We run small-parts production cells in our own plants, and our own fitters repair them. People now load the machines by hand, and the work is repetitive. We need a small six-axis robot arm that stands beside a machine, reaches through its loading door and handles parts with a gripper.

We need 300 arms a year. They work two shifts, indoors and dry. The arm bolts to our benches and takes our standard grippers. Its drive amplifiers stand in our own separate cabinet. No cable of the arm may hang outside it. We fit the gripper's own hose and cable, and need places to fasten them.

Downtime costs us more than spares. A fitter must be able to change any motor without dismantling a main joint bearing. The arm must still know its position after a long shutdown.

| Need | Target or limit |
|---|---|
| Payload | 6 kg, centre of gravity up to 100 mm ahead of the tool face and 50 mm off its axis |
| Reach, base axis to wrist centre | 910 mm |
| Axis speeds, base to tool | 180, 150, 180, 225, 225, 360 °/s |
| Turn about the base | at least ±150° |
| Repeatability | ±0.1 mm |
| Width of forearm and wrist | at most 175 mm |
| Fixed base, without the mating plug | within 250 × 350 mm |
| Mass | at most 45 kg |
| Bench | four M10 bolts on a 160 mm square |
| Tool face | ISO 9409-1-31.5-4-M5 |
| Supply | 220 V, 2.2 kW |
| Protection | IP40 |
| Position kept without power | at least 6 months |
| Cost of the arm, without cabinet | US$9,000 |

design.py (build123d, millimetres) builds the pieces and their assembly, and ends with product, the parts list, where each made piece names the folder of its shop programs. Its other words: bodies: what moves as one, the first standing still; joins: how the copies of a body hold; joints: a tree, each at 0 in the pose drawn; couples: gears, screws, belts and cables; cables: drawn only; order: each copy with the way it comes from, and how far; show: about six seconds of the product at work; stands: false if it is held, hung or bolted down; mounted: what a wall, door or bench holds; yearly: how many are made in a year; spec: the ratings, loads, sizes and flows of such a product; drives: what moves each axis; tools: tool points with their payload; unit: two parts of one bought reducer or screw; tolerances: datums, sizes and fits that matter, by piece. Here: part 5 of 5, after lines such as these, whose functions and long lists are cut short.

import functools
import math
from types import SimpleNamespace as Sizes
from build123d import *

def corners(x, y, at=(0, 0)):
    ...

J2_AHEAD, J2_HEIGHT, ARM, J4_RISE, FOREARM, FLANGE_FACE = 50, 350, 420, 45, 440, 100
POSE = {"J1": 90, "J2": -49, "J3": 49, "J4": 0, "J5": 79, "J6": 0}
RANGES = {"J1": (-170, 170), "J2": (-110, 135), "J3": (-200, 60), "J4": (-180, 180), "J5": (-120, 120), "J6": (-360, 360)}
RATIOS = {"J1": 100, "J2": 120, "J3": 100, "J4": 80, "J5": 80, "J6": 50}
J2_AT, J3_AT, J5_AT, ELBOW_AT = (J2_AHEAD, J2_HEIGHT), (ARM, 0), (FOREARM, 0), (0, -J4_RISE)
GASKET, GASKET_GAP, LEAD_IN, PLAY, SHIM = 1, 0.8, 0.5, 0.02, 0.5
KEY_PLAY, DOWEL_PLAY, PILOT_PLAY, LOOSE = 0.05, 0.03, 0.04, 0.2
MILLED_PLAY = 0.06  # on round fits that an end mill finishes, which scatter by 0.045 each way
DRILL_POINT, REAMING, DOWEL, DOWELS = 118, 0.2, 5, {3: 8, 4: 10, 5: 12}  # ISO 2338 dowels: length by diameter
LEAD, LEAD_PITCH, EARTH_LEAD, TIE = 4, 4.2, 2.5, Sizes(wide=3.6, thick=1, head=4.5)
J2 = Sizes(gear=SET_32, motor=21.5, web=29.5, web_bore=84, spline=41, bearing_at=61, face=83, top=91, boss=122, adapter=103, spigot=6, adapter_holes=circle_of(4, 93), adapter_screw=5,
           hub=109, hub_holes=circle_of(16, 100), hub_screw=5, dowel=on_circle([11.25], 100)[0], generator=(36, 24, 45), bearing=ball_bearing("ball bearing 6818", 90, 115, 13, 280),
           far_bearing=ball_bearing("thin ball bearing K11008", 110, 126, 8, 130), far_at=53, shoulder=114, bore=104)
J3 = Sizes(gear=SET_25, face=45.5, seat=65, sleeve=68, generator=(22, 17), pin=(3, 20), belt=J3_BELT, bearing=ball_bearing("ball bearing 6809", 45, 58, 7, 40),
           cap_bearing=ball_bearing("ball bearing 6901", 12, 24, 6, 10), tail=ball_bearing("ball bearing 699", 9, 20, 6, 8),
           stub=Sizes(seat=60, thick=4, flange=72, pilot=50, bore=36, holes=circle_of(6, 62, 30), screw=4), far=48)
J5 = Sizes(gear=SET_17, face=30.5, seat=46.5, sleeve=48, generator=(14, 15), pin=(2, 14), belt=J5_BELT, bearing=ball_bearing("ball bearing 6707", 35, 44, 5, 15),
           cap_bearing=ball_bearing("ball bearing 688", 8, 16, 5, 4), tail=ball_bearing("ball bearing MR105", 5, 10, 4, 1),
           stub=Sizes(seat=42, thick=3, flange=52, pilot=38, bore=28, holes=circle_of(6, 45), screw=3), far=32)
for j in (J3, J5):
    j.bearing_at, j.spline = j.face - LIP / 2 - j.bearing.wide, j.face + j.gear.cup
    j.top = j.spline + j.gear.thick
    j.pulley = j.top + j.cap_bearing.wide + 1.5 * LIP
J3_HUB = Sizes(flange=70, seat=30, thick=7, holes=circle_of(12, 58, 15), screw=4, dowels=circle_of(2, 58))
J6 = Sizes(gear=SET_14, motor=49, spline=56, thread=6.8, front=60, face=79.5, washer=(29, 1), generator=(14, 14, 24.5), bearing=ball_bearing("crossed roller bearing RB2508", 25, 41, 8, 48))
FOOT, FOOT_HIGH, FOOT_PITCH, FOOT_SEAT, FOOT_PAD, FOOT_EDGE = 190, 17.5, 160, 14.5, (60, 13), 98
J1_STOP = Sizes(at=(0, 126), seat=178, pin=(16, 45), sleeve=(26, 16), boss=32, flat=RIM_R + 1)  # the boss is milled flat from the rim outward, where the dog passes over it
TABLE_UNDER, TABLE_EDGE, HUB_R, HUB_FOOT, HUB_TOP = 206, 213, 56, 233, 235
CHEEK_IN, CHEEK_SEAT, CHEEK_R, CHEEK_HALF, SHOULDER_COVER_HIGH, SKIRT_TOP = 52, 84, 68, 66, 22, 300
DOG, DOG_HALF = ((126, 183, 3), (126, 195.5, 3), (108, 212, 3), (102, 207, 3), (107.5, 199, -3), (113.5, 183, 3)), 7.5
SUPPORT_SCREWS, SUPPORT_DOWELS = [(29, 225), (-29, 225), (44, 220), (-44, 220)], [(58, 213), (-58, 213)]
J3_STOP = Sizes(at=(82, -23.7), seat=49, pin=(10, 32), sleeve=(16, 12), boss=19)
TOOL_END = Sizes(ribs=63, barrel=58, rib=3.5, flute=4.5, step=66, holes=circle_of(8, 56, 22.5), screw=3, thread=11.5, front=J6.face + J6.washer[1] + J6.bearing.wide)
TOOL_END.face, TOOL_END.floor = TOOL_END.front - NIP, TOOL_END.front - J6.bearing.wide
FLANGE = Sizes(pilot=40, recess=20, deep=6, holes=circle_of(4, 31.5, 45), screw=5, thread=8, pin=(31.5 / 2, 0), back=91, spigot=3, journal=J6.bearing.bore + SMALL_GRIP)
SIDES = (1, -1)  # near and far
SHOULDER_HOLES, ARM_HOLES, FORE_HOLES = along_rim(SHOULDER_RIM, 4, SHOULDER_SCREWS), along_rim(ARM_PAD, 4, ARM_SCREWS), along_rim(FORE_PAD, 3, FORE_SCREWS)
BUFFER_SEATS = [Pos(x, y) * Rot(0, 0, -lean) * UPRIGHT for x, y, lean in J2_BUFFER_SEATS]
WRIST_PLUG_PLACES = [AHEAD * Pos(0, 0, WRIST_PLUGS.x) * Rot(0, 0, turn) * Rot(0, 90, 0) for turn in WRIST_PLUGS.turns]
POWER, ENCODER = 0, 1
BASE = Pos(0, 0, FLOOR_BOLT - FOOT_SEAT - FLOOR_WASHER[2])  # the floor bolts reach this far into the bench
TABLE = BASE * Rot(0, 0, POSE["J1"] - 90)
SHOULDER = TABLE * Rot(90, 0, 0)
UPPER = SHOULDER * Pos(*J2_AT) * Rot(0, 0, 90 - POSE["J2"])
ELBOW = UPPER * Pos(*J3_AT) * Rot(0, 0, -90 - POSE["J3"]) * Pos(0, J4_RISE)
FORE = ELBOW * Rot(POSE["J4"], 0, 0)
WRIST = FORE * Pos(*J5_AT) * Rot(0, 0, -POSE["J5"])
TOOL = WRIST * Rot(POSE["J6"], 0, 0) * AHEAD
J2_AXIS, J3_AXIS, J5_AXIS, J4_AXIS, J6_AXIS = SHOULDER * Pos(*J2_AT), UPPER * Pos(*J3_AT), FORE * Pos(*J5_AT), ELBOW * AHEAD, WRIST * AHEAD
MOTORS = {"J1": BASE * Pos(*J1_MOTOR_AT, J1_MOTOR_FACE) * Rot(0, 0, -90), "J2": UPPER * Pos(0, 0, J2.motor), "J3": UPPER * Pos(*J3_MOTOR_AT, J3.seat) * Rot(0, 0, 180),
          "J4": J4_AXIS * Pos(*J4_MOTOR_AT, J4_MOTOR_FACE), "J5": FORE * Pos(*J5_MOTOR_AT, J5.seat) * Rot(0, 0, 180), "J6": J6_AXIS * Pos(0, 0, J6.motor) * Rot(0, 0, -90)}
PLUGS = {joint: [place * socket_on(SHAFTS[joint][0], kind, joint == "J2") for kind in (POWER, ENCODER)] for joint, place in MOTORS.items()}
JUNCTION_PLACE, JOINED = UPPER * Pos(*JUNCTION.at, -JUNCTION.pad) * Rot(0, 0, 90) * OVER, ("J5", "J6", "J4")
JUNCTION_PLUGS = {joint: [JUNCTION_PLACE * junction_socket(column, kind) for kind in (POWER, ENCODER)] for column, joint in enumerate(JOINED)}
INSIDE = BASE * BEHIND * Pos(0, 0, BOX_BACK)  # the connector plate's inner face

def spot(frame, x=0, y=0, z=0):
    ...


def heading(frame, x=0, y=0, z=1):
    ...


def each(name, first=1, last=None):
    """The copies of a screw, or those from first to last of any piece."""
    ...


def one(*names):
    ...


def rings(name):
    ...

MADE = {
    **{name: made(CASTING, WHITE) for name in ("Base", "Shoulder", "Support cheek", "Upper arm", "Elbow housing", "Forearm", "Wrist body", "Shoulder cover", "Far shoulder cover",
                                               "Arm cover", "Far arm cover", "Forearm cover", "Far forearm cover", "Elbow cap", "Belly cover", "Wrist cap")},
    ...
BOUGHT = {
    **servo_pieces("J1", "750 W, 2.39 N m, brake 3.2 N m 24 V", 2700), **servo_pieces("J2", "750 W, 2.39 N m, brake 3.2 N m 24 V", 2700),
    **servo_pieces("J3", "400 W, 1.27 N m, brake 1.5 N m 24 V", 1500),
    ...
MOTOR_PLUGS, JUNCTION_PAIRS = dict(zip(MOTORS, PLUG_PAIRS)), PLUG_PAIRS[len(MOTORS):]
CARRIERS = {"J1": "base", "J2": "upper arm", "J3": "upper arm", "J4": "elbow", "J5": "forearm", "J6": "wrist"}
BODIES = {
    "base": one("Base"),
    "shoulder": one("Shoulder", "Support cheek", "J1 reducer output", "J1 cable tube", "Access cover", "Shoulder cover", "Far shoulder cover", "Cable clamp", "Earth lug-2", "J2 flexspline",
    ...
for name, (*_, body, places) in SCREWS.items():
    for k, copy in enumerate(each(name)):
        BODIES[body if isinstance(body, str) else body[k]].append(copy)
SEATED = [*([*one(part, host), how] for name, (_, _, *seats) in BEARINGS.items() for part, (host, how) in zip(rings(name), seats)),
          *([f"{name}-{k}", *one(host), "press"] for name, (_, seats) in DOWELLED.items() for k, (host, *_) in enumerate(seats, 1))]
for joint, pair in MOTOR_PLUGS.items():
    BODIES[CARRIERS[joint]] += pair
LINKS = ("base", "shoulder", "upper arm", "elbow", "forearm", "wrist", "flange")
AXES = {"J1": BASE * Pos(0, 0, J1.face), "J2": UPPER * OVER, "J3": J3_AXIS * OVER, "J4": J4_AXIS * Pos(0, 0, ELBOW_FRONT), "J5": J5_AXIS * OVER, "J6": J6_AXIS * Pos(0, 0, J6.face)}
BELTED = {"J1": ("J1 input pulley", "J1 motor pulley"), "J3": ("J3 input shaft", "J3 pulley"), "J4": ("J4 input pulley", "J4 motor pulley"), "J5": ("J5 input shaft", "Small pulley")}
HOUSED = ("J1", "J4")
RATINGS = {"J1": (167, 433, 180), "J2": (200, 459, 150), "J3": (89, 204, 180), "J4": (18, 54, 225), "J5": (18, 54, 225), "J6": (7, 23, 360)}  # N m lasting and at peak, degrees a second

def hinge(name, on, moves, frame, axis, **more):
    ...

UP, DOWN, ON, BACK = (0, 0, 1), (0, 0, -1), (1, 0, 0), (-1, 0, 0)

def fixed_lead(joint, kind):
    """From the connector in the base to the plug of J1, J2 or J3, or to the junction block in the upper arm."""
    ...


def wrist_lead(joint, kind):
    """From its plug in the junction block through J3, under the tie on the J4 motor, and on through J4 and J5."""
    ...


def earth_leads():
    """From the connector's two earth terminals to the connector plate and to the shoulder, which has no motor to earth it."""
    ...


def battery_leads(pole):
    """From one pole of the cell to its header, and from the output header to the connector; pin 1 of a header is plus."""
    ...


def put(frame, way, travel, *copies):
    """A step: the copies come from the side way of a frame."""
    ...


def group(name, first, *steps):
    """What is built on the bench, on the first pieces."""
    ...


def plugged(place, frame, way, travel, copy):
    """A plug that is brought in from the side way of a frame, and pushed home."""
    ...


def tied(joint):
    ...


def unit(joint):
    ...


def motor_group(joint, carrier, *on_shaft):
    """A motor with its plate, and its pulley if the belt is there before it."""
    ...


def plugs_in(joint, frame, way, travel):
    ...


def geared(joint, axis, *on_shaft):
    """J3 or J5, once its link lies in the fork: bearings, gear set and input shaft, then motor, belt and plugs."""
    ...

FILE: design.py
def closed(frame, link, count):
    """Gaskets, covers and screws on both sides of a link."""
    name = link.capitalize()
    return [step for way, k, cover in ((UP, 1, f"{name} cover"), (DOWN, 2, f"Far {link} cover")) for step in
            (put(frame, way, 40, f"{name} gasket-{k}"), put(frame, way, 40, cover), put(frame, way, 30, *each(f"{name} cover screw", (k - 1) * count + 1, k * count)))]


# The two looms are made and tested on the bench. Their plugs pass every tube and bush one at a time, before the clamps and ties go on.
# The shoulder takes its four dowels on the press, before it goes on, so that no pressing force passes through the bearing of J1.
# Each flexspline of J2, J3 and J5 takes its two dowels on the press too, on an anvil inside its cup.
# The gear sets, sleeves, caps and the J6 motor are bedded in flange sealant, which keeps the grease in; it is left out
ORDER = [
    {"put": one("Base")}, put(BASE, UP, 70, *unit("J1")), put(BASE, UP, 50, "J1 case screw"), put(BASE, UP, 110, "J1 cable tube"), put(BASE, UP, 20, "J1 tube screw"),
    put(BASE, DOWN, 170, "J1 input pulley"), put(BASE, DOWN, 170, "J1 pulley screw, thread lock"), put(BASE, DOWN, 170, "J1 belt"),
    motor_group("J1", "J1 motor plate", "J1 motor pulley", "Large shaft washer", "Large shaft screw, thread lock-1"), put(BASE, DOWN, 170, "@J1 drive"), put(BASE, DOWN, 150, "J1 plate screw"),
    put(BASE, UP, 50, "J1 stop pin"), put(BASE, UP, 50, "J1 stop buffer"),
    group("shoulder", ["Shoulder"], put(SHOULDER, DOWN, 20, *each("Dowel", 1, 2)), put(TABLE, DOWN, 20, "Dowel-3"), put(SHOULDER, UP, 20, "Dowel-4")),
    put(BASE, UP, 50, "@shoulder"), put(BASE, UP, 220, "J1 output screw"), *(put(SHOULDER * place, UP, 20, f"J2 stop buffer-{k}") for k, place in enumerate(BUFFER_SEATS, 1)),
    put(BASE, UP, 200, "Access cover"), put(BASE, UP, 200, "Access cover screw"),
    group("upper arm", ["Upper arm"], put(UPPER, UP, 50, "J2 circular spline"), put(UPPER, UP, 60, "J2 case screw"), put(UPPER, UP, 30, *rings("J2 near bearing")), put(UPPER, DOWN, 50, *rings("J2 bearing"))),
    group("J2 cup", ["J2 flexspline"], put(UPPER, UP, 20, *each("Dowel", 5, 6))),
    group("J2 output", ["J2 hub"], put(UPPER, DOWN, 50, "@J2 cup"), put(UPPER, DOWN, 60, "J2 output screw")),
    group("J2 support", ["Support cheek"], put(UPPER, UP, 20, "J2 shim")),
    put(UPPER, DOWN, 220, "@upper arm"), put(UPPER, UP, 60, "@J2 output"), put(UPPER, UP, 30, "J2 hub screw"), put(UPPER, DOWN, 70, "@J2 support"), put(UPPER, DOWN, 50, "Support screw"),
    group("J2 drive", ["J2 motor", "J2 rotor"], put(UPPER, UP, 50, "J2 O-ring"), put(UPPER, UP, 50, "J2 adapter"), put(UPPER, DOWN, 30, "J2 motor screw"),
          put(PLUGS["J2"][POWER], UP, 15, *MOTOR_PLUGS["J2"]), *(put(UPPER, UP, 40, copy) for copy in ("J2 spigot O-ring", "J2 wave generator", "Large shaft washer-2", "Large shaft screw, thread lock-2"))),
    put(UPPER, DOWN, 170, "@J2 drive"), put(UPPER, DOWN, 130, "J2 adapter screw"),
    group("J2 drum", ["J2 cable drum"], tied("J2")), put(UPPER, DOWN, 110, "@J2 drum"), put(UPPER, DOWN, 50, "J2 cable guide"), put(UPPER, DOWN, 30, "Cable guide screw"),
    group("wrist", ["Wrist body"], put(WRIST, UP, 20, *rings("J5 tail bearing")), put(WRIST, DOWN, 20, *rings("J5 bearing")),
          *(put(WRIST * place, UP, 10, f"Grease plug-{k}") for k, place in enumerate(WRIST_PLUG_PLACES, 1))),
    group("tool head", ["Tool flange"], *(put(TOOL, DOWN, 40, *copies) for copies in (["Bearing retainer"], rings("J6 bearing"), ["Tool end"], ["J6 clamp washer"], ["J6 flexspline"], ["Flange screw"]))),
    group("J4 reducer", unit("J4"), put(FORE, ON, 80, "J4 cable tube"), put(FORE, ON, 20, "J4 tube screw")),
    group("forearm", ["Forearm"], put(FORE, ON, 110, "@wrist"), *geared("J5", J5_AXIS, "Small pulley", "Small shaft washer-2", "Small shaft screw, thread lock-2"),
          put(WRIST, BACK, 110, "J6 motor", "J6 rotor"), put(WRIST, ON, 30, "J6 motor screw"), *plugs_in("J6", WRIST, BACK, 20), tied("J6"),
          *(put(WRIST, ON, 50, copy) for copy in ("J6 wave generator", "Small shaft washer-3", "Small shaft screw, thread lock-3", "J6 circular spline", "J6 case screw", "@tool head", "Tool end screw")),
          put(WRIST, BACK, 30, "Wrist gasket"), put(WRIST, BACK, 30, "Wrist cap"), put(WRIST, BACK, 30, "Wrist cap screw"),
          put(FORE, BACK, 60, "@J4 reducer"), put(FORE, BACK, 60, "J4 output screw"), put(FORE, (0, 1, 0), 20, "Forearm plug screw")),
    group("elbow", ["Elbow housing"], put(ELBOW, UP, 30, *each("Dowel", 7, 8)), put(ELBOW, UP, 30, "J3 hub"), put(ELBOW, UP, 30, "J3 hub screw"), put(ELBOW, UP, 20, *rings("J3 tail bearing")),
          put(ELBOW, DOWN, 20, *rings("J3 bearing"))),
    put(UPPER, ON, 170, "@elbow"), *geared("J3", J3_AXIS, "J3 pulley", "J3 shaft washer", "J3 shaft screw, thread lock"), put(UPPER, UP, 40, "J3 stop pin"), put(UPPER, UP, 40, "J3 stop buffer"),
    put(ELBOW, ON, 60, "@forearm"), put(ELBOW, BACK, 160, "J4 case screw"), put(ELBOW, BACK, 150, "J4 input pulley"), put(ELBOW, BACK, 150, "J4 pulley screw, thread lock"), put(ELBOW, BACK, 150, "J4 belt"),
    motor_group("J4", "J4 motor bracket", "J4 motor pulley", "Small shaft washer", "Small shaft screw, thread lock-1"), put(ELBOW, BACK, 150, "@J4 drive"), put(ELBOW, BACK, 160, "J4 bracket screw"),
    *plugs_in("J4", ELBOW, BACK, 40), tied("J4"),
    put(UPPER, DOWN, 30, "Junction block"), put(UPPER, DOWN, 40, "Junction screw"),
    *(plugged(place, UPPER, DOWN, 30, copy) for places, pair in zip(JUNCTION_PLUGS.values(), JUNCTION_PAIRS) for place, copy in zip(places, pair)),
    put(UPPER, DOWN, 30, *each("Cable clamp", 1, 4), "Earth lug-2"), put(UPPER, DOWN, 30, "Shoulder clamp screw", "Arm clamp screw", "Forearm clamp screw", "Shoulder earth screw"),
    group("connector panel", ["Connector plate"], put(INSIDE, UP, 20, *each("Standoff", 1, 4)), put(INSIDE, UP, 30, "Connector"), put(INSIDE, UP, 40, "Connector screw"),
          put(INSIDE, DOWN, 30, "Battery board", "Cell holder", "Earth lug"), put(INSIDE, DOWN, 30, "Board screw", "Holder screw", "Earth screw"), put(INSIDE, DOWN, 30, "Encoder cell")),
    put(INSIDE, UP, 40, "@connector panel"), put(INSIDE, UP, 20, "Connector plate screw"), put(BASE, DOWN, 20, "Floor plate"), put(BASE, DOWN, 20, "Floor plate screw"),
    put(SHOULDER, DOWN, 40, "Gauge hole plug"), put(ELBOW, BACK, 160, "Gauge hole plug-2"),
    *closed(SHOULDER, "shoulder", len(SHOULDER_HOLES)), *closed(UPPER, "arm", len(ARM_HOLES)), *closed(FORE, "forearm", len(FORE_HOLES)),
    put(FORE, UP, 10, "Port plug"), put(FORE, DOWN, 10, "Port plug-2"),
    put(ELBOW, BACK, 30, "Elbow gasket"), put(ELBOW, BACK, 30, "Elbow cap", "Belly cover"), put(ELBOW, BACK, 50, "Elbow cover screw"),
    *({"put": [f"{name}-{k + 1}"], "path": [[0, 0, 45], [x, 0, 0]]} for name in ("Floor washer", "Floor bolt") for k, (x, _) in enumerate(corners(FOOT_PITCH / 2, FOOT_PITCH / 2)))]



def fit(at, d, zone, size="H7"):
    """A round face: a point on its axis, its diameter and the zone of its position."""
    return {"at": list(at), "d": d, "size": size, "position": zone, "ra": 1.6}


def drawing(face, *fits, on=None):
    """A piece that seats on a face and is located by its first fit; on: a point on that fit, if it is a solid journal."""
    return {"general": "ISO 2768-mK", "datums": [list(face), list(on or fits[0]["at"])], "features": list(fits)}


def fork_drawing(j, at, zone, *more):
    return drawing((at[0] + j.gear.case / 2 - 1, 0, j.seat), fit((*at, j.seat - 3), j.sleeve, zone), fit((*at, 3 - j.stub.seat), j.stub.pilot, zone), *more)


def hub_drawing(j, pilot, inward):
    """The flanks of the two dowel slots are held in line with the pilot."""
    flanks = [{"at": [x, y + side * (j.gear.pin + MILLED_PLAY) / 2, j.face + 3 * inward], "place": 0.025} for x, y in j.gear.pin_holes for side in SIDES]
    return drawing((0, j.gear.boss[0] / 2 - 1, j.face), pilot, *flanks)


def stop_load(copy, joint, lever, frame, at, way):
    """A drive that stalls on a stop with its peak torque."""
    return {"on": f"{copy}-1", "newtons": round(1000 * RATINGS[joint][1] / lever), "at": spot(frame, *at), "way": heading(frame, *way)}


def buffer_load(place):
    lever = abs((place.inverse() * Pos(*J2_AT)).position.X)
    return stop_load("Shoulder", "J2", lever, SHOULDER * place, (0, 0, 0), DOWN)


def pose(j1, j2, j3, j4, j5, j6, seconds):
    return {"move": {joint: angle - POSE[joint] for joint, angle in zip(POSE, (j1, j2, j3, j4, j5, j6))}, "seconds": seconds}


PRESSED_SEAT, PRESSED_JOURNAL, J3_STOP_LEVER = [-0.008, 0.008], [-0.004, 0.004], 50
product = {
    "name": "Small six-axis robot arm",
    "yearly": 300,
    "pieces": {**{name: {"folder": name.lower().replace(" ", "_"), **piece} for name, piece in MADE.items()}, **BOUGHT},
    "bodies": BODIES,
    "joins": [*([f"Standoff-{k}", "Connector plate-1", "press"] for k in range(1, 5)), *(join for join in SEATED if join[2]),
              *([copy, f"{joint} motor-1", "press"] for joint, pair in MOTOR_PLUGS.items() for copy in pair),  # the plugs latch in their sockets
              *([copy, "Junction block-1", "press"] for pair in JUNCTION_PAIRS for copy in pair),
              ["Gauge hole plug-1", "Support cheek-1", "press"], ["Gauge hole plug-2", "Elbow housing-1", "press"],
              ["Encoder cell-1", "Cell holder-1", "clamp"], ["Port plug-1", "Forearm cover-1", "press"], ["Port plug-2", "Far forearm cover-1", "press"],
              *([*one(f"{joint} cable bush", f"{joint} stub"), "snap"] for joint in ("J3", "J5")), ["J2 cable drum-1", "Upper arm-1", "snap"],
              *([*one(f"{joint} cross pin", f"{joint} input shaft"), "press"] for joint in ("J3", "J5")),
              *([*one(*pair), "press"] for joint, link in (("J1", "Base"), ("J3", "Elbow housing")) for pair in ((f"{joint} stop pin", link), (f"{joint} stop buffer", f"{joint} stop pin"))),
              *([*one(f"{joint} cable tie", held), "tie"] for joint, held in (("J2", "J2 cable drum"), ("J4", "J4 motor"), ("J6", "J6 motor")))],
    # Buffers stand just beyond the ranges of J1, J2 and J3; J4 to J6 have the controller's limits only. Past 130 degrees J2 needs a pedestal; on a bench the controller stops it there.
    # The controller also keeps the wrist off the base, the arm off the connector's hood, and a rolled forearm off the upper arm at the ends of J3; each range stands alone here
    "joints": [*(hinge(joint, LINKS[k], LINKS[k + 1], AXES[joint], AXES[joint], range=[end - POSE[joint] for end in RANGES[joint]]) for k, joint in enumerate(AXES)),
               *(hinge(f"{joint} input", CARRIERS[joint], f"{joint} input", AXES[joint], AXES[joint]) for joint in BELTED),
               *(hinge(f"{joint} rotor", CARRIERS[joint], f"{joint} rotor", MOTORS[joint], AXES[joint]) for joint in AXES)],
    "couples": [*({"follows": f"{joint} {'input' if joint in BELTED else 'rotor'}", "drive": joint, "ratio": RATIOS[joint] * (1 if joint == "J2" else -1),
                   "between": one(f"{joint} wave generator", f"{joint} {'reducer output' if joint in HOUSED else 'flexspline'}"), "unit": True} for joint in AXES),
                *({"follows": f"{joint} rotor", "drive": f"{joint} input", "between": one(*pulleys), "belt": f"{joint} belt-1"} for joint, pulleys in BELTED.items())],
    "drives": [{"joint": joint, "by": one(f"{joint} motor", f"{joint} rotor"), "rated": rated, "peak": peak, "speed": speed, "brake": True} for joint, (rated, peak, speed) in RATINGS.items()],
    "tools": [{"on": "Tool flange-1", "at": spot(TOOL, 0, 0, FLANGE_FACE), "payload_kg": 6}],
    # Supply rails, from the control cabinet through the connector in the base; the cabinet holds their breakers and fuses:
    #   motor phases, 220 V AC from six servo amplifiers: J1 and J2 4.2 A (13 A peak for 3 s, on two contacts of the connector each), J3 2.4 A (7 A), J4 to J6 0.9 A (2.8 A);
    #   brakes, 24 V DC from the amplifiers' brake outputs, 0.3 to 0.5 A each; the cabinet's two-channel stop circuit cuts the amplifiers and this rail,
    #   and its release buttons open one brake at a time;
    #   encoders, 5 V DC and RS-485 from each amplifier, 0.1 A each.
    # Encoder backup, 3.6 V and 0.3 mA, comes from the cell through the battery board's diode and resistor (35 mA at most), and is spliced to the six backup pairs at the connector.
    # Each motor has two leads with a plug each. They are loose, fine-stranded thin-wall ETFE cores in a braided sleeve, which bear twisting as a jacketed cable doesn't:
    #   power, 600 V cores: three phases and earth of 0.75 mm2 (1.4 across; 0.3 mm2 for J4 to J6) and a brake pair of 0.2 mm2 (0.9 across), 3.5 across as a bundle;
    #   encoder: three pairs of 0.14 mm2 (0.8 across) for supply, data and backup, in a spiral screen.
    # Every lead is clamped or tied on both sides of each joint that it crosses. Those of J4 to J6 part at the junction block, so that the elbow comes off with its loom.
    # Each link is earthed by the motor that it carries; the connector plate and the shoulder have leads of their own.
    # The cable ties on the connector's bar and the small plugs on the board's headers are left out
    "cables": [*({"d": LEAD, "finish": ("orange rubber", "green rubber")[kind], "through": lead(joint, kind)}
                 for lead, joints in ((fixed_lead, AXES), (wrist_lead, JOINED)) for joint in joints for kind in (POWER, ENCODER)),
               *({"d": 1.2, "finish": colour, "through": way} for colour, pole in (("red rubber", 1), ("black rubber", -1)) for way in battery_leads(pole)),
               *({"d": EARTH_LEAD, "finish": "#9acd32 rubber", "through": way} for way in earth_leads())],
    "order": ORDER,
    "tolerances": {
        "Shoulder": drawing((HUB_R, TABLE_EDGE, -CHEEK_IN), *(fit((*at, 3 - CHEEK_IN), DOWEL, 0.03) for at in SUPPORT_DOWELS), fit((*J2_AT, CHEEK_SEAT - 3), J2.bearing.bore, 0.05)),
        "Support cheek": drawing((HUB_R, TABLE_EDGE, -CHEEK_IN), *(fit((*at, -3 - CHEEK_IN), DOWEL + DOWEL_PLAY, 0.03) for at in SUPPORT_DOWELS),
                                 fit((*J2_AT, -3 - J2.far_at), J2.far_bearing.outer + MILLED_PLAY, 0.05, "JS8")),
        "Upper arm": fork_drawing(J3, J3_AT, 0.05, *(fit((0, 0, z), d, 0.08, "JS8") for z, d in ((J2.bearing_at + 3, J2.bearing.outer + MILLED_PLAY), (J2.spline + 3, J2.gear.case + MILLED_PLAY),
                                                                                                (J2.web + 3, J2.web_bore), (-3 - J2.far_at, J2.far_bearing.bore - MILLED_PLAY)))),
        "Forearm": fork_drawing(J5, J5_AT, 0.03),
        "J2 hub": hub_drawing(J2, fit((0, 0, J2.face - FLANGE.spigot / 2), J2.gear.boss[1] - MILLED_PLAY, 0.03, "h7"), 1),
        "J3 hub": hub_drawing(J3, fit((0, 0, J3.face - 2), J3.tail.seat, 0.03, PRESSED_SEAT), -1),
        "J2 adapter": drawing((J2.adapter / 2 - 2, 0, J2.web), fit((0, 0, J2.web + 0.5), J2.web_bore - PILOT_PLAY, 0.05, "h8")),
        "Elbow housing": drawing((J3_HUB.flange / 2 - 1, -J4_RISE, J3_HUB.seat), fit((*ELBOW_AT, J3_HUB.seat + 3), J3_HUB.flange, 0.03),
                                 fit((*ELBOW_AT, 3 - J3.far), J3.bearing.seat, 0.03, PRESSED_SEAT)),
        "Wrist body": drawing((J5.bearing.bore / 2 - 2, 0, J5.face), fit((0, 0, J5.face - 3), J5.bearing.bore - MILLED_PLAY, 0.03, "JS8"),
                              fit((0, 0, 3 - J5.far), J5.bearing.seat, 0.03, PRESSED_SEAT)),
        "Tool end": drawing((TOOL_END.barrel / 2 - 1, 0, J6.front), fit((0, 0, J6.front + 2), J6.gear.case + PLAY, 0.03), fit((0, 0, TOOL_END.front - 3), J6.bearing.outer + PLAY, 0.03),
                            {"at": [TOOL_END.barrel / 2 - 1, 0, TOOL_END.face], "place": 0.02}, {"at": [(J6.gear.room + J6.bearing.outer) / 4, 0, TOOL_END.floor], "place": 0.02}),
        "Tool flange": drawing((J6.washer[0] / 2 - 1, 0, TOOL_END.front), fit((0, 0, TOOL_END.front - 3), FLANGE.journal, 0.03, PRESSED_JOURNAL),
                               on=(FLANGE.journal / 2, 0, TOOL_END.front - 3))},
    "show": [pose(130, 35, 15, 0, 40, 0, 1.3), pose(110, 0, 0, 0, 90, 90, 0.8), pose(20, -10, -25, 110, 60, 200, 1.2), pose(-45, 40, 5, 0, 45, -180, 1.4), pose(*POSE.values(), 1.5)],
    "stands": False,
    "mounted": ["Base-1", *each("Floor bolt")],
    "spec": {"grams": 40000, "volts": 220, "watts": 2200, "ip": 40,
             "loads": [stop_load("Shoulder", "J1", J1_STOP.at[1], SHOULDER, (J1_STOP.at[1], J1_STOP.seat + J1_STOP.sleeve[1] / 2, DOG_HALF), DOWN),
                       stop_load("J1 stop pin", "J1", J1_STOP.at[1], BASE, (*J1_STOP.at, J1_STOP.seat + J1_STOP.sleeve[1] / 2), ON),
                       *(buffer_load(place) for place in BUFFER_SEATS),
                       stop_load("J3 stop pin", "J3", J3_STOP_LEVER, ELBOW, (*J3_STOP.at, J3_STOP.seat + J3_STOP.sleeve[1] / 2), (0, 1, 0)),
                       {"on": "Tool flange-1", "newtons": 120, "way": [0, 0, -1], "at": spot(TOOL, 0, 0, FLANGE_FACE)}],  # the payload, lifted at 1 g
             "mates": [["Tool flange-1", "PCD 31.5"], ["Base-1", "holes 160"]]},
}
